**Product: telescopic lift tote-handling robot**

**Who needs it and why**
- Warehouse operators with tall tote racking in narrow aisles. The robot fetches totes from the rack, carries several per trip and delivers them to a picking station.

**What it handles**
- Totes of 600 x 400 mm, 120 to 320 mm tall, up to 30 kg.
- Six totes carried per trip, 180 kg in all.

**Where it works**
- Shelves from 0.45 m to 5.5 m above the floor.
- Aisles 1.1 m clear. Totes stand end-on, up to 50 mm behind the shelf edge, with 60 mm free on each side.
- Doorways: 4.1 m high with the lift down.
- Turns on the spot within 2.0 m.
- Indoor concrete floors, up to 2.5 mm above or below true at any wheel.
- Mezzanine floors: 800 kg at most, empty.

**Performance**
- Travel at 1.5 m/s with the lift down.
- Lifting at 0.7 m/s on long moves.
- 48 V supply, to suit the fleet's chargers. 5.4 hours on a charge at a mean draw of 500 W.

**Safety**
- Must not tip when it brakes with a tote at full height, nor when a tote jams in the rack.
- Driverless-truck safety to ISO 3691-4.

**Business**
- 300 robots a year.
- Middle of the market: cost matters, but downtime costs the customer more.
- We have our own machining, fabrication, coating and assembly shops. Established suppliers cover castings, forgings, mouldings, formed plastics, extrusions, gears, electronics and wiring.

## Design

**What the aisle and the shelves ask**

From the middle of a 1.1 m aisle, the far end of a tote lies 550 + 50 + 600 = 1,200 mm away. Whatever hooks behind it must reach that far, yet swing inside the aisle when drawn in. The highest shelf is 5.5 m and the doorway 4.1 m. One moving mast section inside a fixed one bridges that. A third would add weight and play for height that nobody asks for.

**Trays behind the mast, fork in front**

Trays beside the fork would keep the robot short, but the fork alone needs a swing circle of nearly 1.0 m, so a 440 mm tray beside it can't fit the aisle. I put six trays behind the mast, at 400 mm pitch, and pass totes through it. The carriage plates leave 545 mm between them for a 400 mm tote. About 360 mm is free above each tray, for totes of 320.

**One winch lifts both stages**

Separate drives for carriage and inner mast would need a second motor, brake and set of ropes. Instead each rope runs from its drum over a fixed head sheave, under a sheave at the inner mast's foot, over one at its top and down to the carriage. The two pulls on the inner mast cancel. The carriage therefore climbs first (2,995 mm), meets the top buffers and takes the mast along (2,755 mm).

- Load: inner mast, carriage, fork and tote weigh 1,950 N. At the 150 mm drum, through 30:1, that is 1,950 x 0.075 / 30 = 4.9 N m. The motor is rated at 6.4 N m and its brake at 16.
- Speed: 3,000 / 30 = 100 rpm on the drum gives 0.78 m/s.
- Ropes: 5 mm, breaking at 17 kN. Either one alone holds the load 8.7 times.
- Drums: 15 grooved turns hold 7.1 m for 5.75 m of travel.

The take-up is a knock, so the lift slows to 0.2 m/s within 30 mm of it and of both ends of travel.

**Holding a mast by its last 367 mm**

At full height only 367 mm separates the inner mast's foot shoe from the pad at the column's head. Across the robot, 0.3 mm of play at the shoe and 0.4 at the pad become about 0.7 / 367 x 2,940 = 6 mm at the fork. The pads therefore sit on peelable shims and the track rollers on eccentric studs.

The outer columns are 6063 extrusions of 90 x 270 mm, with roller tracks and shoe groove in the profile. The same section in steel would add about 160 kg to the pair and break the 800 kg limit. The inner columns are 6061 boxes of 55 x 120 mm.

**Six wheels, three points**

Springs would keep all wheels loaded, but 5 mm of spring travel over a 770 mm base moves the fork 40 mm at 6.2 m. A rigid frame loses grip on an uneven floor. I put each drive wheel and its front castor on a rocker, and both rear castors on a walking beam. The chassis then stands on three pins.

The worst floor asks 5/650 + 5/770 rad = 0.81° of the beam, which has 1°. It asks about 0.7° of a rocker, which has 1.4°.

For 1 m/s² with six totes, 850 kg needs 850 N plus about 170 N of rolling resistance, or 510 N a wheel. The 1 kW servos with 18:1 reducers give 52 N m, or 520 N, at 1.7 m/s, and 130 N m in short bursts.

**A fork that turns in the aisle and reaches out of it**

A single slide with 900 mm of stroke would be longer than the swing circle. Two stages of 450 mm fit an 855 mm housing and carry the fingers to 1,258 mm from the slew axis. From the tote's side the moving arms take 50 mm of the 60 free.

- Reach: the motor's 1.27 N m through 10:1 on an 18 mm pinion radius gives about 600 N after losses. Racks drive the middle members and belts double the stroke, so the tips get 300 N. I estimate 140 N to drag a tote over a sill.
- Slew: fork and tote have about 6.6 kg m². Reaching 90°/s in 0.25 s takes 41 N m, and the drive gives 54. If a tote's whole weight hung on the arms at full reach, the slew ring would carry about 350 N m. That is 2 x 350 / 0.124 = 5.6 kN, or about 6.0 with the axial load, on rollers rated for 50.9 kN static.
- Fingers: 0.6 N m gear motors only swing them. A slot edge in the inner arm takes the pull.

**Making 300 a year**

Chassis, carriage plates and boom are laser-cut S355, welded and powder-coated, with pivots bored or reamed after welding. Columns justify an extrusion die. The hoods, the mast's cap and the fork's shells are vacuum-formed ABS, because injection tools of this size would not pay back. Sheaves, drums and pins are turned C45, and pads are acetal. Motors, reducers, wheels, castors, rails, bearings and belts are bought.

**Power, leads and stopping**

A 48 V, 72 Ah pack holds 3,456 Wh; 5.4 hours at 500 W use 2,700. One hybrid cable, with a connector on the carriage, climbs the left column, hangs in an energy chain and passes through the slew ring's bore. Each finger's lead has a small chain of its own. Stop buttons, bumpers, scanners, rope switches, the mast-down switch and the carriage switch feed a two-channel safety controller.

**Building and servicing it**

The chassis is welded and coated, then takes rockers, walking beam, winch and electrics. The columns go into their sockets. The inner mast, built round its carriage, drops in from above before the head beam closes the top. Trays, boom and fork follow, then covers. The winch cover lifts off with the fork parked, and a hexagon on the reducer lets a spanner wind the hoist.

**Against the brief**

- Totes and load: met, six trays for 30 kg each. Even with its centre 150 mm to the rear, a tote puts 68 N m on its tray's two ribs, or 22 N/mm², little even for welded aluminium.
- Shelves: met, 366 to 6,116 mm. Little lower is possible, because the fork must clear the deck as it turns.
- Aisle and side gaps: met; 1,006 mm wide over the screw heads, fingers to 1,258 mm, 50 mm beside the tote. That leaves 8 mm inside each arm and 10 outside for stopping errors, which have to be worked out and tested. The tote crosses about 150 mm between shelf edge and fork tray, so its centre may lie 600 / 2 - 150 = 150 mm off the middle. The worst floor leans the fork 5,500 x 5 / 770 = 36 mm away at 5.5 m: the fingers still reach 1,222 mm, but the centre may then lie only 114 mm off. One further off is to be tested, and if it dips under the tray's ramp, the tray needs a flap. With tray and camera both inside the housing the gap would be 250 mm, and a tote only 50 mm off would tip into it. The tray therefore stands 50 mm out of the housing, on a tongue of the fork's floor. The tote camera sits ahead of it and reads codes from 77 to 127 mm away.
- Doorway: met, 3,703 mm.
- Turning: met, 1,761 mm with the fork parked.
- Mass: met at an estimated 670 kg, to be weighed; even 40 kg more would be under 800.
- Travel: met, 1.7 m/s. With the inner mast raised it is held to 0.3.
- Lifting: met, 0.78 m/s outside the slow zones.
- Voltage and run time: met by capacity; the 500 W draw is to be tested.
- Floor: met, 0.81° of 1°.
- Braking at full height: the rocker pins are the tipping line. With the centre of mass about 85 mm behind the axle and 1.97 m up, it tips at (320 + 85) / 1,970 = 0.21 g. The brakes give 2 x 3.2 x 18 / 0.1 = 1,150 N, or 0.17 g. The drives' peak torque could brake at 0.38 g, so their ramp is held to 0.5 m/s² while the inner mast is raised. Even a dead stop from 0.3 m/s lifts the centre of mass by only 0.3² / (2 x 9.81) m = 5 mm, and tipping takes 41: met by this sum. To be tested.
- Jammed tote: missed, and the weakest point. Only the rockers resist roll, so I estimate that 235 N sideways at full height unloads a drive wheel. The chassis then leans 1° onto the beam's stop. From there it takes about 6,570 x 0.32 / 6.2 = 340 N to tip, and the reach drive is limited to 325. The drive also stops when a gyro sees the chassis roll. To be tested. That margin is too thin: a slipping clutch on the reach motor's pulley must cap the tips at 220 N, under two thirds of what tips the robot. A tote with its centre 150 mm toward the fork takes up to 140 x 450 / 300 = 210 N over a sill, which is to be tested. Totes will move more slowly. The clutch has to pass those 210 N and yet slip at 220, which is 220 x 2 x 0.018 = 7.9 N m on the pulley. Which one keeps its torque that closely, and fits between the motor's mount and the nose, is to be worked out.
- ISO 3691-4: missed by the hoist; the rest is to be tested. The hoist has no fall catch and relies on two ropes with slack-rope switches. A broken gear in the reducer would drop both, so the winch shaft needs a ratchet wheel beside its left bearing, with a pawl that drops in at overspeed. It must hold 1,950 x 0.075 = 146 N m and also take the jolt of the catch, for which its size is to be worked out.
- Price: not costed. Parts and shop hours for 300 a year have to be priced before release.
- Downtime: not shown; the lives of ropes, belts and chain cables are to be worked out.

One more open point: the mast's energy chain bends its 11 mm cable to about 56 mm, five diameters, so the cable must be rated for that. Hybrid cables with Ethernet mostly ask for 7.5 or more: a supplier has to confirm one, or the chain must grow.

Not yet in the model that follows, and each holds up its release:

- reach clutch
- winch-shaft ratchet

design.py (build123d, millimetres) builds the pieces and their assembly, and ends with product, the parts list, where each made piece names the folder of its shop programs. Its other words: bodies: what moves as one, the first standing still; joins: how the copies of a body hold; joints: a tree, each at 0 in the pose drawn; couples: gears, screws, belts and cables; followers: pushed along until they touch; rolls: how it runs on the floor; cables: drawn only; order: each copy with the way it comes from, and how far; show: about six seconds of the product at work; along: threaded on before the wire is fixed; carries: the load of its use; yearly: how many are made in a year; spec: the ratings, loads, sizes and flows of such a product; drives: what moves each axis; tools: tool points with their payload. Part 1 of 6:

FILE: design.py
"""Telescopic lift tote-handling robot: x runs across it, the fork is at -y, the trays at +y."""
import math
import re
from contextlib import contextmanager

from build123d import *


SIDES = (1, -1)
HAND = {1: "right", -1: "left"}

# Stock: sheet and plate gauges
SKIN, SHEET, STOUT, APRON_T, ANGLE, STRAP, SLAB, PLATE, THICK = 1.52, 2.28, 3.04, 3.42, 4.76, 6.35, 7.94, 9.53, 12.7
SHELL = 3  # wall of the vacuum-formed covers
DRAFT = 3
BAR_R = 2.5  # edges of flat bar
CLEAR = {3: 3.4, 4: 4.5, 5: 5.5, 6: 6.6, 8: 9, 10: 11, 12: 13.5, 16: 17.5}  # ISO 273 clearance holes
PITCH = {3: 0.5, 4: 0.7, 5: 0.8, 6: 1, 8: 1.25, 10: 1.5, 12: 1.75, 16: 2}
SUNK = 2.24  # ISO 10642 head, in diameters
COVER_HOLE, CLINCH_HOLE = 6.6, {4: 5.4, 5: 6.4}  # an ABS cover floats on its M5 screws; holes of self-clinching nuts

MAST_STROKE, LIFT_STROKE, SLEW_RANGE, ARM_STROKE, FINGER_RANGE = 2755, 2995, 90, 450, 135
MAST_UP = 2430
FORK_UP = MAST_UP + LIFT_STROKE
TOTE_KG, TOTE_L, TOTE_W = 30, 600, 400  # from 120 high

# Base: its ends are a wide arc between two round corners, and taper out to the sides
HALF_WIDTH, SIDE_END, SIDE_FRONT = 500, 380, -540
END_CENTRE, END_R, CORNER_CENTRE, CORNER_R = (50, 230), 605, (325, 670), 90
HOOD_LIP, BUMPER_LIP = 22, 40
END_Y = END_CENTRE[1] + END_R
FLOOR, DECK, WELL = 35, 242, 150  # tops of the floor plate, the webs and the cross members
FLOOR_UNDER = FLOOR - PLATE
HOOD_RIM, HOOD_EDGE, REAR_HOOD_Y, REAR_TOP, REAR_SLOPE = 213, 10, 485, 315, 50
FRONT_APRON_END, CASTOR_ARCH, GUSSET_Y = 520, 98, REAR_HOOD_Y - PLATE - 0.6
BUMPER_Z, BUMPER_H, BUMPER_END, BUMPER_SCREWS = 100, 20, 560, (32, 590)
SCANNER_Z, SCANNER_W, SCANNER_H, SCANNER_Y, SCANNER_SCREWS = 124, 60, 66, 812, ((-22, 10), (22, 10))  # it stands 33 behind the bumper's face
SCAN_SLOT, SCAN_SLOT_END = (167, 177), 72.5  # in the apron, to this angle on the end's arc: a fan of 180 degrees
LAMP_Z, LAMP_H, LAMP_T, LEAD_HOLE = 216, 18, 3, 11
WEB_X, WEB_END = 230, 795
WEB_OUT, WEB_MID = WEB_X + PLATE, WEB_X + PLATE / 2
WELL_FRONT, WELL_WIDE, WELL_BACK, WELL_HALF = -535, 112, 250, 292
CROSS_MEMBERS, CROSS_FLANGE = (-135, 72), 34
CROSS_PORT, PORT_D, RIB_PORT = (-130, 130, 56, 133), 40, (272, 110)  # cable ways
WEB_PORTS = ((-765, 100), (-103, 110), (110, 100), (205, 100), (417, 100))
HOOD_SCREWS_Y, REAR_HOOD_SCREWS_Y, DECK_SCREWS_Y = (-720, -580), (580, 710), (-500, -200, 60)
WELL_SCREWS = [(x, y + CROSS_FLANGE - 12) for y in CROSS_MEMBERS for x in (-190, 190)]
SIDE_SCREWS_Z, RIB_DECK_X = (60, 205), 460
DECK_BUTTON, MAIN_SWITCH, BUTTON_HOLE = (395, -495), (0, 700), 22.5  # panel hole of a 22 mm button
PUSH_BUTTONS, SOUNDER = {"reset button": (-60, 700), "brake release button": (60, 700)}, (-120, 700)  # on the rear hood

# Running gear but for the front castors
WHEEL_D, WHEEL_W, TRACK = 200, 60, 850
AXLE_Z = WHEEL_D / 2
ROCKER_X, ROCKER_PIVOT, ROCKER_LOW, ROCKER_SWING, ROCKER_HUB_R = 385, (-320, 110), 72, 1.4, 68  # the pins are the forward tipping line: 0.21 g with a tote at full height
ROCKER_RIBS = (ROCKER_PIVOT[0] - 50, ROCKER_PIVOT[0] + 50)
BOSS_X, BOSS_L, BOSS_D, PIN_D, BUSH_D, BUSH_L, BUSH_FLANGE = 332, 66, 44, 25, 30, 20, (38, 2)
LUG_X = (BOSS_X - BUSH_FLANGE[1] - 0.3 - PLATE, BOSS_X + BOSS_L + BUSH_FLANGE[1] + 0.3)
FRONT_CASTOR, REAR_CASTOR = (340, -675), CORNER_CENTRE
CASTOR_H, CASTOR_D, CASTOR_W, CASTOR_TRAIL, CASTOR_PLATE, CASTOR_ROOM = 105, 75, 64, 25, (64, 90, 8), 76
CASTOR_SCREWS = [(x, y) for x in (-20, 20) for y in (-34, 34)]
WALK_Y, WALK_Z, WALK_SWING = REAR_CASTOR[1], 85, 1  # both rear castors are on a walking beam, whose pin is the chassis' third point
WALK_T, WALK_HUB, WALK_LOW, WALK_CREST, WALK_NOTCH, REAR_PAD = 19.05, 42, 80, 140, 20, (80, 96)  # plate, half depth at the pin, underside at the webs, top at the pads, half notch
WALK_LUG_Y = [WALK_Y + x - BOSS_X - BOSS_L / 2 for x in LUG_X]

# Servo motors (frame, length, pilot, bolt circle, screw, shaft, shaft length) and planetary reducers
# (body, length, pilot, pilot height, bolt circle, screw, screws, shaft, shaft length, key)
WHEEL_SERVO, LIFT_SERVO = (80, 190, 70, 90, 6, 19, 35), (130, 195, 110, 145, 8, 22, 50)
SLEW_SERVO = REACH_SERVO = (60, 145, 50, 70, 5, 14, 30)
WHEEL_REDUCER = (90, 87, 90, 12, 108, 6, 6, 70, 25.7, 0)
SLEW_REDUCER, REACH_REDUCER = (60, 75, 40, 3, 52, 5, 4, 14, 45, 5), (60, 75, 40, 3, 52, 5, 4, 14, 37, 5)
LIFT_REDUCER = (160, 116, 120)  # helical, in an oil bath, and carried by the winch shaft: body, length, distance between its shafts
WHEEL_RATIO, LIFT_RATIO, SLEW_RATIO, REACH_RATIO = 18, 30, 12, 10
WHEEL_FLANGE, WHEEL_BOLTS, WHEEL_WEB, WHEEL_SPIGOT, WHEEL_RIM = (125, 10), (50, 6), 12, (30, 4), 164
KEY_DEPTH = {5: (3, 2.3), 6: (3.5, 2.8), 10: (5, 3.3)}  # DIN 6885: in the shaft, in the hub

# Outer mast
COLUMN_IN, COLUMN_OUT, COLUMN_FRONT, COLUMN_BACK, COLUMN_TOP = 295, 385, 170, 440, 3300
FLANGE_T, BACK_WALL, WALL, TRACK_T, SLOT_X, SLOT_FRONT, SLOT_BACK, LIP_X = 8, 10, 4, 6, 370, 240, 385, 348
GROOVE_X, GROOVE_W, GROOVE_BACK = 319.6, 26, 399  # guides the inner mast's foot both ways across the robot
CHEEK_TOP, CHEEK_STEP, BACK_PLATE_TOP = 400, 251, 378
SOCKET_FRONT = COLUMN_FRONT - 1 - PLATE  # the welded socket is 1 longer than the column
FOOT_BOLTS = ((205, 95), (205, 195), (412, 345))  # middles of pairs of M12
FOOT_PAIR = 50
TRAY_LOW, TRAY_PITCH, TRAYS = 750, 400, 6
BAR_H, BAR_T, BAR_HALF, BAR_SCREWS = 38.1, 25.4, 342, (308, 330)
TRAY_FRONT, TRAY_BACK, TRAY_CLEAR, TRAY_WALL, TRAY_LIP, TRAY_RAMP = 245, 848, 440, 42, 16, (420, 470)
TRAY_BEND, TRAY_STOP, RIB_X, RIB_L, RIB_TIP = 3, 198, 150, 350, 8
RAMP_ANGLE, RAMP_L = 15, 20  # every edge that a tote slides over is ramped
SILL_H, SILL_ANGLE, SILL_CREST, SILL_T, SILL_LAP, SILL_HALF = 4, 25, 3, 3, 15, TRAY_CLEAR / 2 - 5  # with friction at 0.2 a tote stays behind it up to 0.46 g, and 140 N draw it over
TRAY_GUIDE, TRAY_GUIDE_Y, TRAY_GUIDE_MITRE = 12.7, (TRAY_FRONT + 5, TRAY_BACK - 8), 60  # they keep a tote within 4.3 of the middle; the arms take it 11 off
HEAD_LOW, HEAD_TOP, HEAD_FLANGE, HEAD_EAR, HEAD_SCREWS = 3279, 3427, 45, 3195, ((320, 3215), (320, 3255))
RADIO, RADIO_Z, RADIO_SCREWS, AERIAL, AERIAL_X, AERIAL_Y, AERIAL_HOLE = (86, 96, 24), 3380, ((-30, 0), (30, 0)), (84, 26, 22), 88, 475, 12.5
GUARD_FRONT, GUARD_BACK, GUARD_TOP, GUARD_SCREWS = 243, 470, 3435, ((412, 3210), (412, 3275))
GUIDE_Z, STOP_Z, GUIDE_PAIR, BLOCK_X = 3230, 2785, 50, 313
BACKING, BACKING_DROP, BACKING_SCREWS, BACKING_WAYS = (40, 210), 36, (70, 105), {STOP_Z: 1, GUIDE_Z: -1}  # the lower plates reach up, the upper ones down
SADDLE_X, SADDLE_OFFSET, SADDLE_H, TOP_SADDLE_Z = 318, 13, 9, 3000
SADDLE_Z = {1: [647 + 510 * k for k in range(5)]}
SADDLE_Z[-1] = [*SADDLE_Z[1], TOP_SADDLE_Z]  # the trailing cable climbs the left column
TROUGH_LOW, TROUGH_L, TROUGH_FRONT, TROUGH_LEG, TROUGH_LIP, TROUGH_SCREW_X = 246, 1508, 72, 44, 36, 352
TROUGH_LEVELS, TROUGH_HOLES = (TROUGH_LOW, TROUGH_LOW + TROUGH_L), [TROUGH_L / 2 + 600 * k for k in (-1, 0, 1)]  # in two lengths
TROUGH_SCREWS_Z = [low + z for low in TROUGH_LEVELS for z in TROUGH_HOLES]
HYBRID_D, CHAIN_D, CHAIN_Y, DIVIDER_Y, DIVIDER_LEG = 11, 14, 87, 101, 20  # the fork's cable hangs in an energy chain, in a lane of the trough apart from rope and anchor
CHAIN_END, CHAIN_SCREWS, CHAIN_PLUG_SCREWS, CHAIN_SOCKET = (22, 40, 11), ((0, -15), (0, 15)), ((0, -5), (0, 13)), (18, 30, 30)  # its ends' width, length and centre height; the socket's diameter, length and centre height
CHAIN_FIXED_Z, CHAIN_MOVING_Z, CHAIN_STRAIGHT, BOOM_CLAMP_Y = 3227, 348, 2897, CHAIN_Y + SADDLE_OFFSET  # the moving end lies under the rack's way; both strands together stay 26 longer than the full lift needs
CHAIN_GUARD, CHAIN_GUARD_Z, CHAIN_BRACKET_SCREWS = (380, 62), (335, 630), ((130, 370), (130, 470))
TRIM_TOP, TRIM_STEP, TRIM_SCREWS = 1446, 1206, ((275, 440), (412, 440), (275, 1160), (412, 1380))
BUTTON_Z, BUTTON_Y, BRACKET_H, BRACKET_TIP, BRACKET_BACK, BRACKET_SCREWS = 1381, 535, 196, 80, 585, ((352, -70), (352, 70))
HEAD_PAD_Z, TOP_SWITCH_Z, COLUMN_PORT, COLUMN_PORT_D, BUTTON_LEAD_X, RADIO_LEAD = 3260, 2840, (417, 100), 25, 368, (312, 3182)

# Ropes, sheaves, rollers and pads
ROPE_D, ROPE_X, ROPE_GROOVE_R, KEEPER_GAP = 5, 357, 2.7, 1.5  # each rope carries 1 kN and breaks at 17; sheaves are 22.4 and drums 30 diameters across
SHEAVE_PITCH, SHEAVE_OD, SHEAVE_W, SHEAVE_BEARING, SHEAVE_COLLAR = 112, 122, 20, (20, 47, 14), (27, 4)  # bearing 6204
ROLLER_D, ROLLER_W, ROLLER_STUD, PLAY = 52, 18, 12, 0.4
ROLLER_SEAT, ROLLER_THROW = 15, 1  # each stud turns in its plate on an eccentric collar, which sets the play
PAD_D, PAD_GAP, PAD_SHIM = 32, 25, (8.5, 30, 2)  # the shim is peeled to suit
PAD_H = PAD_GAP - PLAY - PAD_SHIM[2]
SHOE_T, SHOE_H, SHOE_Y, SHOE_Z, SHOE_SCREWS_Y, SHOE_WASHER = 25.4, 50.8, (318, GROOVE_BACK - 2), 138, (332, 362), (8.4, 24, 2)
BUFFER_D, BUFFER_H = 30, 15
STOP_BUSH, ARM_BUSH = (10.5, 20, 40, 30), (5.2, 7.5, 12, 10)  # bore, steel core, polyurethane, height

# Inner mast, retracted
INNER_IN, INNER_OUT, INNER_Y, INNER_DEPTH, INNER_LOW = 290, 345, 310, 120, 265
INNER_FRONT, INNER_BACK, INNER_MID = INNER_Y - INNER_DEPTH / 2, INNER_Y + INNER_DEPTH / 2, (INNER_IN + INNER_OUT) / 2
CHANNEL_W, PORT_Y, PORT_WEB = ROLLER_D + 2 * PLAY, 43, 20
CHEEK_X = INNER_OUT - THICK
CAP_LOW, CAP_TOP, CAP_HALF, CAP_FRONT, CAP_BACK, CAP_R = 3535, 3700, 392, 128, 385, 20
CAP_NOTCH = (245, 275, 10)  # in the front wall's lower edge: half widths at top and foot, depth
CAP_SCREWS = [(CHEEK_X + THICK / 2, y) for y in (292, 330)]
TOP_BEAM = (50.8, 88.9, 3.175)
INNER_TOP = CAP_TOP - SHELL - TOP_BEAM[1] - THICK
LEDGE_X, LEDGE_BUFFER_X = 256, 273
LANDING_D, LANDING_H, LANDING_X = 40, 30, 330
FOOT_LOW, FOOT_ROLLER_Z, FOOT_LUG = FLOOR + LANDING_H, 95, (195, 110)
FOOT_ROLLERS_Y = (SLOT_FRONT + ROLLER_D / 2 + PLAY, SLOT_BACK - ROLLER_D / 2 - PLAY)
FOOT_SHEAVE, TOP_SHEAVE, HEAD_SHEAVE = (INNER_Y, 190), (200, 3625), (INNER_Y + SHEAVE_PITCH, 3370)
HEAD_ROLLER, GUIDE_ROLLER_Y = (INNER_BACK + ROLLER_D / 2 + PLAY, 3332), INNER_FRONT - ROLLER_D / 2 - PLAY
SIDE_ROLLER, SIDE_LUG_Y, SIDE_LUG_Z = (INNER_IN - ROLLER_D / 2 - PLAY, 3388), INNER_BACK + 2, (3368, 3408)  # opposite the head pad
MAST_STOP = (212, FOOT_LUG[1] + MAST_STROKE + STOP_BUSH[2] / 2)
KEEPER_SLEEVE = (6.4, 10, 16)
KEEPER_R = SHEAVE_OD / 2 + KEEPER_GAP + KEEPER_SLEEVE[1] / 2
ROPE_SWITCH, ROPE_SWITCH_AT, ROPE_SWITCH_SCREWS, ROPE_SWITCH_LEAD = (30, 80, 30), (317, 3030), ((-10, 0), (10, 0)), (317, 2950)  # its lever's roller rides on the rope

# Winch
DRUM_PITCH_D, DRUM_FLANGE_D, DRUM_X, DRUM_L, DRUM_FLANGE, DRUM_LEAD, DRUM_TURNS, DRUM_RELIEF = 150, 172, 246, 128, 6, 7, 15, 10.5
DRUM_BORE, DRUM_CUP_D, DRUM_HUB_END, DRUM_BOSS_D, GROOVE_DEPTH = 35, 120, 305, 46, 2
DRUM_KEEPER, DRUM_KEEPER_SCREWS, DRUM_KEEPER_SINK = (112, 25.4, 50.8), ((-40, -14), (40, -14)), 2
WINCH = (COLUMN_BACK + PLATE + DRUM_KEEPER[1] + KEEPER_GAP + (DRUM_PITCH_D + ROPE_D) / 2, 216)
WINCH_SHAFT_D, WINCH_KEY, UNIT_BOLTS = 34.925, (10, 8, 40), 92  # flange units UCF207-22, for a 1 3/8 inch shaft
WINCH_MOTOR, LIFT_REDUCER_X, TORQUE_LUG = (WINCH[0] - LIFT_REDUCER[2], WINCH[1]), -138, (100, 60)  # the lug's eye below the motor's axis, and its width
COVER_HALF, COVER_SCREW_Y, COVER_CREASE = 252, 232, ((2, 225), (36, 255), (2, 310))

# Carriage, at the foot of its stroke
CARRIAGE_OUT = 285.5
CARRIAGE_X = CARRIAGE_OUT - THICK
CARRIAGE_FRONT, CARRIAGE_BACK, CARRIAGE_LOW, CARRIAGE_STEP = 108, 342, 161, 245
CARRIAGE_REST, CARRIAGE_TOP = INNER_LOW + BUFFER_H, INNER_TOP - BUFFER_H - LIFT_STROKE
CARRIAGE_ROLLERS_Z, CARRIAGE_PADS_Z = (305, 555), (365, 495)
BEAM_FRONT, BEAM_W, BEAM_H, BEAM_Z, BEAM_WALL, BEAM_FACE, BEAM_PORT = 126, 76, 102, 218, 5, 10, 9
BEAM_PIN, BEAM_PINS = (8, 40), [(0, s * (BEAM_H / 2 - BEAM_PORT)) for s in SIDES]  # spring pins take the fork's moment off the screws
CARRIAGE_SWITCH = (18, 36, 12)  # sees the upper ledge: unless it or the mast-down switch is made, the inner mast has hung up
CARRIAGE_SWITCH_AT = (INNER_FRONT - 2.5 - CARRIAGE_SWITCH[0] / 2, CARRIAGE_TOP + BUFFER_H + THICK - CARRIAGE_SWITCH[1] / 2)
CARRIAGE_SWITCH_SCREWS = ((-3, -10), (-3, 10))
ANCHOR_Z, ANCHOR_END, ANCHOR_BACK = (345, 500), 375, 156
ROPE_END = (ROPE_X, TOP_SHEAVE[0] - SHEAVE_PITCH / 2)
BOOM_X, BOOM_TIP, BOOM_FLANGE_W, BOOM_BOLTS = 175, -500, 80, [(x, z) for x in (-25, 25) for z in (-25, 25)]
SLEW_Y, FORK_LOW = -395, 315
BRIDGE_HALF, BRIDGE_BACK, BRIDGE_SCREWS = 190, BEAM_FRONT + BEAM_W, ((-100, 243), (0, 243), (100, 243))
TABLE_TOP, TABLE_HALF, TABLE_FRONT, TABLE_BACK = FORK_LOW - 50, 190, -155, 300
SLEW_RING = (80, 165, 22, 124, 97, 148, 10)  # crossed roller ring: bore, outside, width, rollers, hole circles, holes
SLEW_TEETH, SLEW_PINION_TEETH, SLEW_BELT_TEETH, SLEW_BELT_W = 88, 22, 142, 15
SLEW_PULLEY_H, SLEW_RIM, SLEW_BORE, SLEW_BOSSES, SLEW_SPIGOT = 30, (7.5, 24.5), 66, (150, 112), 3
SLEW_STOP_R, SLEW_STOP_ANGLE, STOP_POST = 140, 103, (19.05, 48)  # the home switch under the post stands 6.5 below the belt
SLEW_MOUNT, SLEW_MOUNT_SCREWS = (114, 80), [(x, y) for x in (-45, 45) for y in (-24, 24)]
TAKE_UP, SLOT_W, WASHER = 3, 6.8, (5.3, 15, 2)  # slots for M5 screws set the belts this far each way

# Fork: its origin lies on the slew axis, level with the housing's lower edge
FORK_H, FORK_NOSE, FORK_SEAM, FORK_END, FLARE_X, FLARE_Z = 290, -470, -385, 385, 278, (118, 138)
NOSE_HALF, NOSE_CORNER, NOSE_EDGE, NOSE_TAPER = 125, (256, -425), 12, 10
FORK_UNDER = 2
FORK_FLOOR = FORK_UNDER + PLATE
ARM_X, RAIL_H = 208, 16  # inner member's inside; miniature rail 15 with its carriage
MIDDLE_X = ARM_X + ANGLE + RAIL_H
FIXED_X = MIDDLE_X + SLAB + RAIL_H
FIXED_OUT = FIXED_X + PLATE
RAIL_Y, RAIL_L, RAIL_PITCH, BLOCK_L, BLOCK_HOLES, OUTER_RAIL_Z, INNER_RAIL_Z = -265, 620, 40, 58.8, 25, 130, 100
RAIL_HOLES_Y = [RAIL_Y + 10 + RAIL_PITCH * k for k in range(16)]
BLOCKS_Y = (RAIL_Y + BLOCK_L / 2, RAIL_Y + RAIL_L - ARM_STROKE - BLOCK_L / 2)
BLOCK_SINK = 1.2
ARM_BUFFERS_Y = (RAIL_Y - ARM_BUSH[2] / 2, RAIL_Y + RAIL_L + ARM_BUSH[2] / 2)
ARM_REAR, ARM_LOW, MIDDLE_TOP, MIDDLE_END, INNER_ARM_TOP, FIXED_TOP, FIXED_END = -285, 71, 152, 368, 222, 275, 372
FIXED_SCREWS_Y = (-360, -180, 0, 150, 340)
SHELL_SCREWS = [(y, z) for y in (-340, 0, 345) for z in (190, 255)]
SHAFT_D, SHAFT_Y, SHAFT_Z, SHAFT_KEY, SHAFT_BUSH = 15.875, 195, 40.5, (5, 5, 16), (19.05, 25.4, 3.5)  # it passes under the fork's tray
RACK_MODULE, RACK_PINION, RACK_W, RACK_H, RACK_GAPS, RACK_SCREWS_Y = 1.5, 24, 12.7, 25.4, (-101, 4), (-200, -70, 60, 190)
RACK_LINE = SHAFT_Z + RACK_MODULE * RACK_PINION / 2
RACK_SCREW_Z, RACK_PINION_W, RACK_PINION_HUB, RACK_BACKLASH = 78, 12, (30, 9), 0.15
REACH_TEETH, REACH_BELT_TEETH, REACH_BELT_W, REACH_PULLEY_X = 30, 268, 16, ARM_X + 10.5  # pulley and belt lie behind the inner arm's face, out of the tote's way
REACH_MOUNT_X, REACH_MOTOR_Z, REACH_MOUNT_FEET = 193, 42, (30, 58, 86)
IDLER_TEETH, DOUBLER_TEETH, DOUBLER_W, DOUBLER_Z, IDLER_Y, IDLER_THROW = 16, 266, 10, 163, -272, 1
CLAMP, CLAMP_HOLES, INNER_CLAMP_Y, FIXED_CLAMP_Y = (30, 32), 22, -232, 313
FINGER_X, FINGER_Y, FINGER_Z, FINGER_L, FINGER_W = 232, 358, 198, 85, 18  # folded, it reaches down to 80 above the tray
ARM_TIP, ARM_BEVEL = FORK_END - 2, 13  # the bevel leads the arm past a tote
THRUST_WASHER, FINGER_SCREWS = (6.2, 14, 3), ((305, FINGER_Z), (338, FINGER_Z))
FINGER_MOTOR_Y = FINGER_Y - THRUST_WASHER[2] - 2.1
LEAD_SHELF, LEAD_SHELF_Y = (496, 37, 186, 207), -10  # length, width, floor, top of the flange
LEAD_SHELF_SCREWS = [(LEAD_SHELF_Y + 140 * k, 200) for k in (-1.5, -0.5, 0.5, 1.5)]
ARM_CHAIN_D, ARM_CHAIN_R, ARM_CHAIN_END, ARM_CHAIN_SCREWS = 10, 35, (12, 24, SADDLE_H), ((0, -7), (0, 7))  # an energy chain leads each finger's cable; its ends' width, length and centre height
ARM_CHAIN_X, ARM_CHAIN_LOOP_Y = FIXED_X - SADDLE_H, 226
ARM_CHAIN_MOVING, ARM_CHAIN_FIXED = (LEAD_SHELF_Y - LEAD_SHELF[0] / 2 + 16, LEAD_SHELF[2] + SADDLE_H), (198, LEAD_SHELF[2] + SADDLE_H + 2 * ARM_CHAIN_R)
LEAD_CLAMPS = [(y, ARM_CHAIN_FIXED[1] - SADDLE_OFFSET) for y in (-190, 60)]
PUSHER_Y, PUSHER_Z, PUSHER_SCREWS = -247, (75, 195), ((-272, 130), (-272, 182))
BULKHEAD_Y, BULKHEAD_FLANGE, BULKHEAD_SCREWS = -290, 36, ((-314, 105), (-314, 215))
BEARER_H, RAMP_BEARER_H, BEARER_W, BEARERS_Y, BEARER_SCREWS, LIP_SCREW_DROP = 38.1, 28.575, 19.05, (-250, 100, 326, 426), (-150, 150), 10  # the last one brings the tray within 150 of a shelf's edge
FORK_TRAY_HALF, FORK_TRAY_TOP = TOTE_W / 2, FORK_FLOOR + BEARER_H + SKIN
NOSE_POSTS, POST_D, NOSE_PLATE = [(x, z) for x in (-98, 98) for z in (125, 250)], 12.7, (-110, 110, 110, 265)
LID_HALF, LID_SCREWS = 213, ((-150, -314), (150, -314))
DEPTH_CAMERA, DEPTH_CAMERA_Z, DEPTH_CAMERA_SCREWS, DEPTH_CAMERA_PLUG = (160, 34, 36), 245, ((-40, 0), (40, 0)), 62
BELT_GUARD, BELT_GUARD_Y, BELT_GUARD_SCREWS = (170, 48), (-375, -215), [(x, y) for x in (-101, 101) for y in (-355, -235)]

# Toothed belts: pitch, land below and back above the pitch line, tooth depth, tooth width at land and tip
BELT_8M, BELT_AT5, BELT_T5 = (8, 0.686, 1.55, 3.2, 4.8, 2.4), (5, 0.6, 0.9, 1.2, 3.4, 2.5), (5, 0.5, 0.9, 1.2, 2.6, 1.8)
GROOVE_8M = (5.2, 3.5)

# Electrics: length, width and height of each unit
BATTERY, BATTERY_Y, BATTERY_SCREWS = (390, 450, 105), -515, [(x, y) for x in (-210, 210) for y in (-170, 170)]
POWER_PLATE, POWER_Y, CONTROL_PLATE, CONTROL_Y, SPACER_H = (440, 130), -210, (440, 236), 232, 8
SHELF_Z = FLOOR + SPACER_H + ANGLE
WHEEL_DRIVE, LIFT_DRIVE, FORK_DRIVE = (120, 76, 38), (140, 100, 52), (96, 66, 32)
COMPUTER, SAFETY_UNIT, CONVERTER, CONTACTOR = (140, 100, 44), (56, 100, 50), (110, 70, 36), (50, 56, 56)
FUSE, BUS_BLOCK, RESISTOR, JUNCTION_BOX = (36, 70, 30), (75, 44, 30), (200, 60, 30), (70, 36, 24)
JUNCTIONS = (((0, -772), 0), ((-120, 762), 0), ((-185, 405), 90), ((185, 405), 90))  # place and turn: front, rear, left and right column
FLOOR_CAMERA, FORK_CAMERA, CHARGE_BLOCK = (60, 60, 30), (80, 30, 30), (80, 70, 40)
CAMERA_STANDOFF, FLOOR_WINDOW = 70, (96, 60)  # the floor camera's lens stands 99 high, and sees 120 x 80
SUPPLY_BLOCK, SUPPLY_AT, NETWORK_SWITCH, NETWORK_AT = (70, 44, 30), (60, 420), (70, 36, 24), (156, 126)
EAR, SOCKET_H = 14, 8
BOARD, BOARD_T, BOARD_HOLES, BOARD_STANDOFF = (100, 70), 1.6, [(x, y) for x in (-45, 45) for y in (-30, 30)], 8
BOARD_PLUGS = [(x, y) for y in (27, -27) for x in (-28, 0, 28)]  # supply and bus, two motors, three sensors
POWER_UNITS = {"Fuse holder": (FUSE, (-165, 0)), "Contactor": (CONTACTOR, (-80, 0)), "Bus block": (BUS_BLOCK, (15, 0)), "Converter": (CONVERTER, (140, -5))}
CONTROL_UNITS = {"Computer": (COMPUTER, (-128, 52)), "Safety controller": (SAFETY_UNIT, (0, 52)), "Lift drive": (LIFT_DRIVE, (128, 52))}
WHEEL_DRIVE_AT, BASE_BOARD_AT, RESISTOR_Y, CHARGE_Y = (132, -56), (0, -66), 570, 805
FORK_DRIVE_AT, FORK_BOARD_AT, FORK_JUNCTION_AT = (125, 187), (-125, 68), (115, 80)
TOTE_SENSOR, REACH_SWITCH, FINGER_PORT, FORK_PORT = (60, 135), (-60, 135), (205, 250), (0, 23)
FORK_CAMERA_Y = 458


# ---------------------------------------------------------------- sketching and sheet-metal features

def polar(r, degrees, centre=(0, 0)):
    return centre[0] + r * math.cos(math.radians(degrees)), centre[1] + r * math.sin(math.radians(degrees))


def ring_of(d, count, start=0):
    return [polar(d / 2, start + 360 * k / count) for k in range(count)]


def both(points):
    return [(s * p[0], *p[1:]) for s in SIDES for p in points]


def symmetric(half):
    """A closed outline from its half at +x."""
    return [*half, *[(-p[0], *p[1:]) for p in reversed(half)]]


def around(centre, offsets):
    return [(centre[0] + x, centre[1] + y) for x, y in offsets]


def box_corners(x0, x1, y0, y1):
    return [(x0, y0), (x1, y0), (x1, y1), (x0, y1)]


class Outline(BaseSketchObject):
    """A polygon of corners (x, y) or (x, y, radius); r rounds those that name no radius."""

    def __init__(self, corners, r=0, mode=Mode.ADD):
        at, ends, edges = [Vector(*p[:2]) for p in corners], [], []
        for k, p in enumerate(at):
            radius = corners[k][2] if len(corners[k]) > 2 else r
            a, b = (at[k - 1] - p).normalized(), (at[(k + 1) % len(at)] - p).normalized()
            half = math.acos(max(-1, min(1, a.dot(b)))) / 2
            back = radius / math.tan(half)
            ends.append((p + a * back, p + (a + b).normalized() * (radius / math.sin(half) - radius) if radius else None, p + b * back))
        for (start, middle, end), following in zip(ends, ends[1:] + ends[:1]):
            if middle is not None:
                edges.append(Edge.make_three_point_arc(start, middle, end))
            if (following[0] - end).length > 1e-6:
                edges.append(Edge.make_line(end, following[0]))
        face = Face(Wire(edges))
        super().__init__(face if face.normal_at().Z > 0 else -face, mode=mode)


def window(x0, x1, y0, y1, r=0):
    Outline(box_corners(x0, x1, y0, y1), r, Mode.SUBTRACT)


def holes(d, points):
    with Locations(*points):
        Circle(d / 2, mode=Mode.SUBTRACT)


def slots(points):
    with Locations(*points):
        SlotCenterToCenter(2 * TAKE_UP, SLOT_W, rotation=90, mode=Mode.SUBTRACT)


def drill(d, depth, points, way):
    """Holes from the given points into the part, along way."""
    with Locations(*[Plane(origin=p, z_dir=way) for p in points]):
        Cylinder(d / 2, depth, align=(Align.CENTER, Align.CENTER, Align.MIN), mode=Mode.SUBTRACT)


def countersink(size, points, z, up=1, below=0):
    """Seats ISO 10642 heads flush with the face at z, or a little below it."""
    with Locations(*[Plane(origin=(*p, z), z_dir=(0, 0, up)) for p in points]):
        CounterSinkHole(CLEAR[size] / 2, SUNK * size / 2 + below, counter_sink_angle=90)


def turned(profile, mode=Mode.ADD):
    """Revolves corners (radius, z) about the z axis."""
    with BuildSketch(Plane.XZ) as section:
        Outline(profile)
    revolve(section.sketch, Axis.Z, mode=mode)


def keyway(bore, width, z0, z1):
    with Locations((0, 0, z0)):
        Box(bore / 2 + KEY_DEPTH[width][1], width, z1 - z0, align=(Align.MIN, Align.CENTER, Align.MIN), mode=Mode.SUBTRACT)


def folded(line, t, r):
    """The section of a sheet that lies to the left of an open line, bent to an inside radius r."""
    at = [Vector(*p) for p in line]
    ways = [(b - a).normalized() for a, b in zip(at, at[1:])]
    near, far = [], []
    for k, p in enumerate(at):
        a, b = ways[max(k - 1, 0)], ways[min(k, len(ways) - 1)]
        q = p + Vector(-a.Y - b.Y, a.X + b.X) * (t / (1 + a.dot(b)))
        turn = a.cross(b).Z
        radii = (0, 0) if abs(turn) < 1e-9 else (r + t, r) if turn > 0 else (r, r + t)
        near.append((p.X, p.Y, radii[0]))
        far.append((q.X, q.Y, radii[1]))
    return near + far[::-1]


def bend(sheet, a, b, angle, t, r):
    """Adds a bend along the edge a-b of a sheet, to the left of that edge and up for a positive angle; gives the plane of the flange."""
    start, end = sheet.from_local_coords((*a, 0)), sheet.from_local_coords((*b, 0))
    along = (end - start).normalized()
    axis = Axis(start + sheet.z_dir * (t + r if angle > 0 else -r), along * math.copysign(1, angle))
    edge = Face(Wire.make_polygon([start, end, end + sheet.z_dir * t, start + sheet.z_dir * t]))
    add(Solid.revolve(edge, abs(angle), axis))
    return Plane(origin=axis.position + (start - axis.position).rotate(Axis((0, 0, 0), axis.direction), abs(angle)), x_dir=along,
                 z_dir=sheet.z_dir.rotate(Axis((0, 0, 0), axis.direction), abs(angle)))


def flange(sheet, a, b, height, t, r, angle=90):
    """A plain flange, height over the outside, with its free corners rounded."""
    plane, length = bend(sheet, a, b, angle, t, r), math.dist(a, b)
    with BuildSketch(plane) as flat:
        Outline([(0, 0), (length, 0), (length, height - r - t, 2), (0, height - r - t, 2)])
    extrude(flat.sketch, t)
    return plane


def handed(make):
    """The left-hand piece of a right-hand one."""
    with BuildPart() as piece:
        add(make().mirror(Plane.YZ))
    return piece.part


def tangent_normal(centre, r, other, other_r):
    """Direction (degrees from +x) of the outward normal of the line that touches both circles."""
    dx, dy = other[0] - centre[0], other[1] - centre[1]
    return math.degrees(math.atan2(dy, dx) + math.acos((r - other_r) / math.hypot(dx, dy)))


SHOULDER_ANGLE = tangent_normal(END_CENTRE, END_R, CORNER_CENTRE, CORNER_R)
TAPER_ANGLE = tangent_normal(CORNER_CENTRE, CORNER_R, (HALF_WIDTH - HOOD_LIP, SIDE_END), 0)


def taper_x(offset, y):
    c, s = polar(1, TAPER_ANGLE)
    return CORNER_CENTRE[0] + (CORNER_R + offset - (y - CORNER_CENTRE[1]) * s) / c


def end_plan(offset, y_end):
    """Half of one end of the base in plan, offset from the apron's outside, from the middle round to y_end."""
    half_corner = (SHOULDER_ANGLE - TAPER_ANGLE) / 2
    return [(END_CENTRE[0] + (END_R + offset) * math.tan(math.radians(90 - SHOULDER_ANGLE) / 2), END_Y + offset, END_R + offset),
            (*polar((CORNER_R + offset) / math.cos(math.radians(half_corner)), TAPER_ANGLE + half_corner, CORNER_CENTRE), CORNER_R + offset),
            (taper_x(offset, y_end), y_end, 0)]


def end_band(inner, outer, y_end):
    """A strip between two offsets, with square ends."""
    side = lambda offset: symmetric(end_plan(offset, y_end + polar(offset, TAPER_ANGLE)[1])[::-1])
    return side(outer)[::-1] + side(inner)


def lean(height):
    return height * math.tan(math.radians(DRAFT))


def gear_outline(module, teeth, backlash):
    """Involute teeth of 20 degrees, one of them on +x."""
    pitch_r, pressure = module * teeth / 2, math.radians(20)
    base, root, tip = pitch_r * math.cos(pressure), pitch_r - 1.25 * module, pitch_r + module
    involute = lambda r: math.tan(math.acos(base / r)) - math.acos(base / r)
    half = lambda r: math.degrees((math.pi * module / 2 - backlash) / (2 * pitch_r) + involute(pitch_r) - involute(max(r, base)))
    low = max(base, root)
    with BuildLine() as line:
        for k in range(teeth):
            at = lambda r, side, turn=0: polar(r, 360 * (k + turn) / teeth + side * half(r))
            for side in (-1, 1):
                ThreePointArc(at(low, side), at(pitch_r, side), at(tip, side))
                if low > root:
                    Line(at(root, side), at(low, side))
            Line(at(tip, -1), at(tip, 1))
            Line(at(root, 1), at(root, -1, 1))
    return Face(line.wire())


def pitch_radius(form, teeth):
    return form[0] * teeth / (2 * math.pi)


def belt_centres(form, teeth, first, second):
    """Distance between the axes of two pulleys in an endless belt."""
    r1, r2 = pitch_radius(form, first), pitch_radius(form, second)
    c = form[0] * teeth / 2
    for _ in range(40):
        a = math.asin((r1 - r2) / c)
        c = (form[0] * teeth - math.pi * (r1 + r2) - 2 * a * (r1 - r2)) / (2 * math.cos(a))
    return c


def ears(size, turn=0):
    return ring_of(size[0] + EAR, 2, turn)


def shelf_screws(size):
    return [(x * (size[0] / 2 - 10), y * (size[1] / 2 - 9)) for x in SIDES for y in SIDES]


SLEW_CENTRES = belt_centres(BELT_8M, SLEW_BELT_TEETH, SLEW_TEETH, SLEW_PINION_TEETH)
REACH_MOTOR_Y = SHAFT_Y - belt_centres(BELT_AT5, REACH_BELT_TEETH, REACH_TEETH, REACH_TEETH)
REACH_BELT_TILT = math.degrees(math.atan((SHAFT_Z - REACH_MOTOR_Z) / (SHAFT_Y - REACH_MOTOR_Y)))
IDLERS_Y = (IDLER_Y, IDLER_Y + belt_centres(BELT_T5, DOUBLER_TEETH, IDLER_TEETH, IDLER_TEETH))
FOOT_HOLES = [(y, z + s * FOOT_PAIR / 2) for y, z in FOOT_BOLTS for s in SIDES]
UNIT_HOLES = around(WINCH, ring_of(UNIT_BOLTS * math.sqrt(2), 4, 45))
BAR_LEVELS = [TRAY_LOW + TRAY_PITCH * k for k in range(TRAYS + 1)]
BEAM_PORTS = [(y * (BEAM_W / 2 - BEAM_PORT), z * (BEAM_H / 2 - BEAM_PORT)) for y in SIDES for z in SIDES]
BLOCK_SCREWS = [(y + a * BLOCK_HOLES / 2, b * BLOCK_HOLES / 2) for y in BLOCKS_Y for a in SIDES for b in SIDES]
SIDE_RIB_Y = SIDE_END - PLATE / 2
DOWN_SWITCH = (CHEEK_X + THICK / 2, FOOT_ROLLER_Z - 7)
FOOT_KEEPERS, TOP_KEEPERS = [polar(KEEPER_R, -90, FOOT_SHEAVE)], [polar(KEEPER_R, 90 + s * 30, TOP_SHEAVE) for s in SIDES]  # sleeves that keep a slack rope in its sheave
RAMP_SLOPE = math.tan(math.radians(RAMP_ANGLE))
RAMP_DROP = RAMP_L * RAMP_SLOPE
SLEW_POSTS = [polar(SLEW_STOP_R, 90 + s * SLEW_STOP_ANGLE) for s in SIDES]


LAMP_ANGLE = (SHOULDER_ANGLE + TAPER_ANGLE) / 2
BUMPER_FIXINGS = [((s * x, y, BUMPER_Z + BUMPER_H / 2), (s * way[0], way[1], 0)) for s in SIDES
                  for x, y, way in ((BUMPER_SCREWS[0], END_Y, (0, 1)), (taper_x(0, BUMPER_SCREWS[1]), BUMPER_SCREWS[1], polar(1, TAPER_ANGLE)))]


def reducer_screws(reducer):
    return ring_of(reducer[4], reducer[6], 180 / reducer[6])


# ---------------------------------------------------------------- chassis: one weldment

def make_floor_plate():
    rear = end_plan(0, SIDE_END)
    edge, arch_x, arch_y = HALF_WIDTH - 3, FRONT_CASTOR[0] - CASTOR_ROOM - 4, FRONT_CASTOR[1] + CASTOR_ROOM + 4
    bay = WHEEL_D / 2 + 12
    with BuildPart() as plate:
        with BuildSketch():
            Outline(symmetric([*rear, (edge, SIDE_END), (edge, -SIDE_END), *[(x, -y, r) for x, y, r in rear[::-1]]]))
            for s in SIDES:
                window(s * (ROCKER_X - 30), s * (HALF_WIDTH - 30), -bay, bay, 10)  # wheel bays
                window(s * arch_x, s * 2 * HALF_WIDTH, -2 * END_Y, arch_y, 40)  # front castors
            holes(2 * CASTOR_ROOM, both([REAR_CASTOR]))
            RectangleRounded(*FLOOR_WINDOW, 5, mode=Mode.SUBTRACT)
            holes(8, both([(LANDING_X, INNER_Y)]) + around((0, BATTERY_Y), BATTERY_SCREWS))
            holes(5, around((0, POWER_Y), shelf_screws(POWER_PLATE)) + around((0, CONTROL_Y), shelf_screws(CONTROL_PLATE)))
            holes(4, ears(FLOOR_CAMERA, 90) + around(SUPPLY_AT, ears(SUPPLY_BLOCK)) + around((0, RESISTOR_Y), ears(RESISTOR)) + around((0, CHARGE_Y), ears(CHARGE_BLOCK)))
            holes(9, [(s * x, s * y) for s in SIDES for x, y in around((0, SCANNER_Y), SCANNER_SCREWS)])  # the scanners' screws go in through these
            holes(4, [p for at, turn in JUNCTIONS for p in around(at, ears(JUNCTION_BOX, turn))])
        extrude(amount=PLATE)
    return plate.part


def make_chassis_web():
    """The floor of its rear notch is the walking beam's stop."""
    y, z = WINCH
    ear, slot, bay, crown = UNIT_BOLTS / 2 + 19, DRUM_BOSS_D / 2 + 3, WHEEL_FLANGE[0] / 2 + 9, REAR_TOP - SHELL
    post, stop = REAR_HOOD_SCREWS_Y[1], WALK_LOW - WEB_OUT * math.tan(math.radians(WALK_SWING))
    with BuildPart() as web:
        with BuildSketch():
            Outline([(-WEB_END, FLOOR), (-bay, FLOOR), (-bay, AXLE_Z + bay + 10, 20), (bay, AXLE_Z + bay + 10, 20), (bay, FLOOR), (WEB_END, FLOOR),
                     (WEB_END, WELL, 10), (post + 20, WELL, 10), (post + 20, crown, 5), (WALK_Y + WALK_NOTCH, crown, 5),
                     (WALK_Y + WALK_NOTCH, stop, 8), (WALK_Y - WALK_NOTCH, stop, 8), (WALK_Y - WALK_NOTCH, WELL, 10),
                     (y + ear, WELL, 10), (y + ear, z - slot, 5), (y - slot, z - slot, slot), (y - slot, z + slot, slot), (y + ear, z + slot, 5),
                     (y + ear, crown, 5), (y - ear + 5, crown, 5), (y - ear + 5, WELL, 10), (WELL_WIDE - 8, WELL, 5), (WELL_WIDE - 8, DECK, 5), (-WEB_END, DECK, 5)])
            holes(PORT_D, WEB_PORTS)
            holes(12, UNIT_HOLES)  # 9 of steel thread strips at 84 kN, after the bolt has broken
        extrude(amount=PLATE)
        edges = [(v, DECK) for v in HOOD_SCREWS_Y + DECK_SCREWS_Y] + [(v, crown) for v in REAR_HOOD_SCREWS_Y] + [(COVER_SCREW_Y, WELL)]
        drill(5, 16, [(*p, PLATE / 2) for p in edges], (0, -1, 0))
    return web.part


def make_cross_member():
    with BuildPart() as member:
        with BuildSketch(Plane.YZ):
            Outline(folded([(CROSS_FLANGE, WELL), (0, WELL), (0, FLOOR)], ANGLE, 7))
        extrude(amount=WEB_X, both=True)
        with BuildSketch(Plane.XZ):
            Outline(box_corners(*CROSS_PORT), 10)
        extrude(amount=-ANGLE, mode=Mode.SUBTRACT)
        drill(5, ANGLE, [(x, y - CROSS_MEMBERS[0], WELL) for x, y in WELL_SCREWS[:2]], (0, 0, -1))
    return member.part


def rib_threads():
    drill(5, 16, [(HALF_WIDTH - SKIN, z, PLATE / 2) for z in SIDE_SCREWS_Z], (-1, 0, 0))
    drill(5, 16, [(RIB_DECK_X, DECK, PLATE / 2)], (0, -1, 0))


def make_rocker_rib():
    """The floor of its notch is the rocker's stop."""
    stop = ROCKER_LOW - (ROCKER_RIBS[1] - ROCKER_PIVOT[0] + PLATE / 2) * math.tan(math.radians(ROCKER_SWING))
    inner, outer, edge = ROCKER_X - THICK - 7, ROCKER_X + 7, HALF_WIDTH - SKIN
    with BuildPart() as rib:
        with BuildSketch():
            Outline([(WEB_OUT, FLOOR), (edge, FLOOR), (edge, DECK, 5), (outer, DECK, 5), (outer, stop, 5), (inner, stop, 5), (inner, DECK, 5), (WEB_OUT, DECK)])
            holes(PORT_D, [RIB_PORT])
        extrude(amount=PLATE)
        rib_threads()
    return rib.part


def make_side_rib():
    with BuildPart() as rib:
        with BuildSketch():
            Outline([(COLUMN_OUT + PLATE, FLOOR), (HALF_WIDTH - SKIN, FLOOR), (HALF_WIDTH - SKIN, DECK, 5), (COLUMN_OUT + PLATE, DECK)])
        extrude(amount=PLATE)
        rib_threads()
    return rib.part


def make_hood_gusset():
    """Closes the rear hood's open end beside the mast."""
    apron, crown = taper_x(-APRON_T, GUSSET_Y + PLATE), taper_x(-REAR_SLOPE, GUSSET_Y)
    with BuildPart() as gusset:
        with BuildSketch():
            Outline([(COLUMN_OUT + 2, FLOOR), (apron, FLOOR), (apron, DECK + 18, 5), (crown, REAR_TOP, 10), (COLUMN_OUT + 2, REAR_TOP, 5)])
        extrude(amount=PLATE)
    return gusset.part


def make_rocker_lug():
    half, z = ROCKER_RIBS[1] - ROCKER_PIVOT[0] - PLATE / 2, ROCKER_PIVOT[1]
    with BuildPart() as lug:
        with BuildSketch():
            Outline(symmetric([(half, FLOOR), (half, z + 10), (25, z + 32, 20)]))
            holes(PIN_D, [(0, z)])
        extrude(amount=PLATE)
    return lug.part


def make_mast_cheek():
    front, back = SOCKET_FRONT, COLUMN_BACK + PLATE
    with BuildPart() as cheek:
        with BuildSketch():
            Outline([(front, FLOOR), (back, FLOOR), (back, CHEEK_TOP, 8), (CHEEK_STEP, CHEEK_TOP, 8), (CHEEK_STEP, DECK, 8), (front, DECK, 3)])
            holes(CLEAR[12], FOOT_HOLES)
        extrude(amount=PLATE)
    return cheek.part

def make_mast_front_plate():
    with BuildPart() as plate:
        with BuildSketch():
            Outline([(WEB_OUT, FLOOR), (COLUMN_OUT, FLOOR), (COLUMN_OUT, DECK - 4), (COLUMN_IN, DECK - 4, 8), (COLUMN_IN, WELL, 2), (WEB_OUT, WELL)])
            holes(12, [DOWN_SWITCH])
        extrude(amount=PLATE)
    return plate.part


def make_mast_back_plate():
    with BuildPart() as plate:
        with BuildSketch():
            Outline([(WEB_OUT, FLOOR), (COLUMN_OUT, FLOOR), (COLUMN_OUT, BACK_PLATE_TOP), (WEB_X - 2, BACK_PLATE_TOP, 3), (WEB_X - 2, REAR_TOP, 3), (WEB_OUT, REAR_TOP - 20, 5)])
            holes(5, around((DRUM_X + DRUM_L / 2, WINCH[1]), DRUM_KEEPER_SCREWS))
        extrude(amount=PLATE)
        drill(5, 16, [(WEB_MID + 5, BACK_PLATE_TOP, PLATE / 2)], (0, -1, 0))
    return plate.part


def make_drum_shield():
    """Narrows the gap in front of the rear hood to a slot for the rope."""
    with BuildPart() as shield:
        with BuildSketch():
            Outline(box_corners(WEB_OUT, COLUMN_OUT, COLUMN_BACK + PLATE, WINCH[0] - DRUM_PITCH_D / 2 - ROPE_D), 2)
        extrude(amount=ANGLE)
    return shield.part


def make_walking_beam_lug():
    """Reaches from web to web."""
    with BuildPart() as lug:
        with BuildSketch():
            Outline(symmetric([(WEB_X, FLOOR), (WEB_X, WALK_LOW), (25, WALK_Z + 32, 20)]))
            holes(PIN_D, [(0, WALK_Z)])
        extrude(amount=PLATE)
    return lug.part


def make_scanner_shelf():
    with BuildPart() as shelf:
        with BuildSketch():
            Outline(symmetric([(SCANNER_W / 2 + 6, END_Y - APRON_T), (SCANNER_W / 2 + 6, SCANNER_Y - SCANNER_W / 2, 6)]))
            holes(CLEAR[4], around((0, SCANNER_Y), SCANNER_SCREWS))
        extrude(amount=ANGLE)
    return shelf.part


def make_motor_plate():
    """Takes the reaction of the winch's reducer."""
    y, z = WINCH_MOTOR[0], WINCH_MOTOR[1] - TORQUE_LUG[0]
    with BuildPart() as plate:
        with BuildSketch():
            Outline([(y - 60, FLOOR), (y + 60, FLOOR), (y + 20, z + 22, 16), (y - 20, z + 22, 16)])
            holes(10, [(y, z)])
        extrude(amount=THICK)
    return plate.part


def apron_sheet(y_end):
    with BuildSketch(Plane.XY.offset(FLOOR)) as plan:
        Outline(end_band(-APRON_T, 0, y_end))
    extrude(plan.sketch, DECK - FLOOR)
    with BuildSketch(Plane.XZ.offset(-END_Y)) as front:
        Outline(box_corners(-SCANNER_W / 2 - 2, SCANNER_W / 2 + 2, SCANNER_Z, SCANNER_Z + SCANNER_H + 4), 2)
    extrude(front.sketch, APRON_T, mode=Mode.SUBTRACT)
    with BuildSketch(Plane.XY.offset(SCAN_SLOT[0])) as slot:
        Outline(symmetric([polar(r, SCAN_SLOT_END, END_CENTRE) for r in (END_R - 20, END_R + 60)]))
    extrude(slot.sketch, SCAN_SLOT[1] - SCAN_SLOT[0], mode=Mode.SUBTRACT)
    for at, way in BUMPER_FIXINGS:
        drill(CLEAR[5], APRON_T, [at], -Vector(way))
    drill(LEAD_HOLE, APRON_T, [(0, END_Y, BUMPER_Z + BUMPER_H / 2)], (0, -1, 0))


def lamp_holes():
    for s in SIDES:
        (x, y), (dx, dy) = polar(CORNER_R - 10, LAMP_ANGLE, CORNER_CENTRE), polar(1, LAMP_ANGLE)
        drill(LEAD_HOLE, 2 * HOOD_LIP, [(s * x, y, LAMP_Z + LAMP_H / 2)], (s * dx, dy, 0))


def make_front_apron():
    arch_start, along = 69, polar(78, TAPER_ANGLE - 90, CORNER_CENTRE)
    arch = [polar(END_R - 60, arch_start, END_CENTRE), polar(END_R + 200, arch_start, END_CENTRE), polar(2 * CORNER_R, TAPER_ANGLE, along), polar(CORNER_R / 2, TAPER_ANGLE, along)]
    with BuildPart() as apron:
        apron_sheet(FRONT_APRON_END)
        with BuildSketch():  # arches in which the castors swivel
            for s in SIDES:
                Outline([(s * x, y) for x, y in arch])
        extrude(amount=CASTOR_ARCH, mode=Mode.SUBTRACT)
        lamp_holes()
    return apron.part


def make_rear_apron():
    with BuildPart() as apron:
        apron_sheet(SIDE_END + 1)
        with BuildSketch(Plane.XZ.offset(-END_Y)):  # for the charging contacts
            Outline(box_corners(-CHARGE_BLOCK[0] / 2 - 1, CHARGE_BLOCK[0] / 2 + 1, 0, FLOOR + CHARGE_BLOCK[2] + 2))
        extrude(amount=APRON_T, mode=Mode.SUBTRACT)
    return apron.part


# ---------------------------------------------------------------- rockers and walking beam

def make_rocker_plate():
    pad_top, tip, r = CASTOR_H + PLATE, FRONT_CASTOR[1] - 40, ROCKER_HUB_R
    with BuildPart() as plate:
        with BuildSketch():
            Outline([(r, AXLE_Z - r, r - 1), (r, AXLE_Z + r, r - 1), (ROCKER_RIBS[0], AXLE_Z + r, 200), (tip, pad_top + 34, 10), (tip, pad_top),
                     (FRONT_CASTOR[1] + 100, pad_top, 40), (ROCKER_RIBS[0] - 40, ROCKER_LOW, 40), (-r - 20, ROCKER_LOW, 15), (-r + 20, AXLE_Z - r, 30)])
            holes(WHEEL_REDUCER[2] + 0.3, [(0, AXLE_Z)])
            holes(CLEAR[6], around((0, AXLE_Z), reducer_screws(WHEEL_REDUCER)))
            holes(BOSS_D + 0.3, [ROCKER_PIVOT])
        extrude(amount=THICK)
    return plate.part


def make_front_castor_pad():
    with BuildPart() as pad:
        with BuildSketch():
            Outline(box_corners(-CASTOR_PLATE[0] / 2 - 4, ROCKER_X - FRONT_CASTOR[0], -CASTOR_PLATE[1] / 2, CASTOR_PLATE[1] / 2), 5)
            holes(CLEAR[8], CASTOR_SCREWS)
        extrude(amount=PLATE)
    return pad.part


def make_walking_beam():
    """Its ends step up over the castors; inboard of them its top stays under the drums' flanges."""
    step, tip = [REAR_CASTOR[0] + s * REAR_PAD[0] / 2 for s in (-1, 1)]
    pad_top, top, rise = CASTOR_H + PLATE, WALK_Z + WALK_HUB, DRUM_X + DRUM_FLANGE + 4
    with BuildPart() as beam:
        with BuildSketch():
            Outline(symmetric([(WALK_HUB, WALK_Z - WALK_HUB, 40), (WEB_X - 20, WALK_LOW, 40), (step, WALK_LOW, 10), (step, pad_top), (tip, pad_top), (tip, WALK_CREST, 10),
                               (rise + 15, WALK_CREST, 10), (rise, top, 10)]))
            holes(BOSS_D + 0.3, [(0, WALK_Z)])
        extrude(amount=WALK_T)
    return beam.part


def make_rear_castor_pad():
    with BuildPart() as pad:
        with BuildSketch():
            RectangleRounded(*REAR_PAD, 5)
            holes(CLEAR[8], CASTOR_SCREWS)
        extrude(amount=PLATE)
    return pad.part


def make_rocker_boss():
    bore, outside = BUSH_D / 2, BOSS_D / 2
    with BuildPart() as boss:
        turned([(bore + 0.5, 0), (outside - 1, 0), (outside, 1), (outside, BOSS_L - 1), (outside - 1, BOSS_L), (bore + 0.5, BOSS_L), (bore, BOSS_L - 0.5), (bore, 0.5)])
    return boss.part


ROCKER_GRIP = LUG_X[1] + PLATE - LUG_X[0] + 0.3
PIN_HEAD, PIN_PLAY, PIN_TIP, PIN_GROOVE = (31, 4), 0.025, 5, (23.9, 1.3)  # circlip DIN 471 25 x 1.2


def make_rocker_pin():
    r, head, high, groove, clip, tip = PIN_D / 2 - PIN_PLAY, PIN_HEAD[0] / 2, PIN_HEAD[1], PIN_GROOVE[0] / 2, ROCKER_GRIP + PIN_GROOVE[1], ROCKER_GRIP + PIN_TIP
    with BuildPart() as pin:
        turned([(0, -high), (head - 0.5, -high), (head, 0.5 - high), (head, 0), (r, 0), (r, ROCKER_GRIP), (groove, ROCKER_GRIP), (groove, clip), (r, clip),
                (r, tip - 1), (r - 1, tip), (0, tip)])
    return pin.part


# ---------------------------------------------------------------- winch

WINCH_KEYS_X = (-(DRUM_HUB_END - 30), LIFT_REDUCER_X + 28, LIFT_REDUCER_X + LIFT_REDUCER[1] - 28, DRUM_HUB_END - 30)


def make_winch_shaft():
    """Bright bar; it lies along x with its keyways up."""
    half = DRUM_HUB_END - 0.5
    with BuildPart() as shaft:
        Cylinder(WINCH_SHAFT_D / 2, 2 * half, rotation=(0, 90, 0))
        with BuildSketch(Plane.XY.offset(WINCH_SHAFT_D / 2 - KEY_DEPTH[WINCH_KEY[0]][0])):
            with Locations(*[(x, 0) for x in WINCH_KEYS_X]):
                SlotOverall(WINCH_KEY[2], WINCH_KEY[0])
        extrude(amount=WINCH_KEY[1], mode=Mode.SUBTRACT)
        for s in SIDES:
            drill(10, 28, [(s * half, 0, 0)], (-s, 0, 0))
    return shaft.part


DRUM_ROOT, DRUM_UNDERCUT, DRUM_FLARE = (DRUM_PITCH_D - ROPE_D) / 2, 0.2, 30
DRUM_BOSS_L = DRUM_X - WEB_X + 1.5
GROOVE_START = DRUM_FLANGE + 5.5
ROPE_HOLE_Z = GROOVE_START + DRUM_TURNS * DRUM_LEAD
ROPE_STOP = (ROPE_D, 12, 16)  # bore, outside and length
ROPE_STOP_SEAT = math.sqrt(DRUM_CUP_D ** 2 - ROPE_STOP[1] ** 2) / 2
GROOVED = (DRUM_FLANGE + DRUM_RELIEF, DRUM_L - DRUM_FLANGE - DRUM_RELIEF)


def make_right_drum():
    """The rope is made fast in the cup, and winds on toward the hub."""
    bore, boss, flange_r, barrel, cup = DRUM_BORE / 2, DRUM_BOSS_D / 2, DRUM_FLANGE_D / 2, DRUM_ROOT + GROOVE_DEPTH, DRUM_CUP_D / 2
    hub_end = DRUM_HUB_END - DRUM_X
    flare = math.radians(DRUM_FLARE)
    apex, mouth = DRUM_ROOT + ROPE_GROOVE_R - ROPE_GROOVE_R / math.sin(flare), barrel + 0.5
    with BuildSketch(Plane.XZ) as groove:  # the rope lies on 120 degrees of its round floor
        Outline([(apex, 0, ROPE_GROOVE_R), *[(mouth, s * (mouth - apex) * math.tan(flare)) for s in SIDES]])
    one_turn = Solid.sweep(groove.sketch.face(), Wire([Edge.make_helix(DRUM_LEAD, DRUM_LEAD, DRUM_ROOT)]), is_frenet=True)
    with BuildPart() as drum:
        turned([(bore + 0.5, -DRUM_BOSS_L), (boss - 0.5, -DRUM_BOSS_L), (boss, 0.5 - DRUM_BOSS_L), (boss, 0), (flange_r, 0), (flange_r, DRUM_FLANGE), (barrel, DRUM_FLANGE),
                (barrel, DRUM_L - DRUM_FLANGE), (flange_r, DRUM_L - DRUM_FLANGE), (flange_r, DRUM_L), (cup, DRUM_L), (cup, hub_end), (bore, hub_end), (bore, 0.5 - DRUM_BOSS_L)])
        add([Pos(0, 0, GROOVE_START + DRUM_LEAD * k) * Rot(0, 0, 180) * one_turn for k in range(DRUM_TURNS)], mode=Mode.SUBTRACT)
        for flange_face, grooved in zip((DRUM_FLANGE, DRUM_L - DRUM_FLANGE), GROOVED):  # reliefs in which the groove runs out
            turned(box_corners(DRUM_ROOT - DRUM_UNDERCUT, barrel + 1, flange_face, grooved), Mode.SUBTRACT)
        keyway(DRUM_BORE, WINCH_KEY[0], -DRUM_BOSS_L, hub_end)
        drill(ROPE_D + 1, barrel - cup + 4, [(-barrel - 1, 0, ROPE_HOLE_Z)], (1, 0, 0))
    return drum.part


def make_left_drum():
    with BuildPart() as drum:
        add(make_right_drum().mirror(Plane.XZ))
    return drum.part


def make_drum_keeper():
    """Stands close to the wraps, so that a slack rope can't leave its groove; z = 0 lies on the mast's back plate."""
    length, t, high = DRUM_KEEPER
    with BuildPart() as keeper:
        with BuildSketch(Plane.YZ):
            RectangleRounded(high, t, BAR_R, align=(Align.CENTER, Align.MIN))
        extrude(amount=length / 2, both=True)
        countersink(5, DRUM_KEEPER_SCREWS, t, below=DRUM_KEEPER_SINK)
    return keeper.part


def make_end_washer():
    with BuildPart() as washer:
        with BuildSketch():
            Circle(23)
            holes(CLEAR[10], [(0, 0)])
        extrude(amount=ANGLE)
    return washer.part
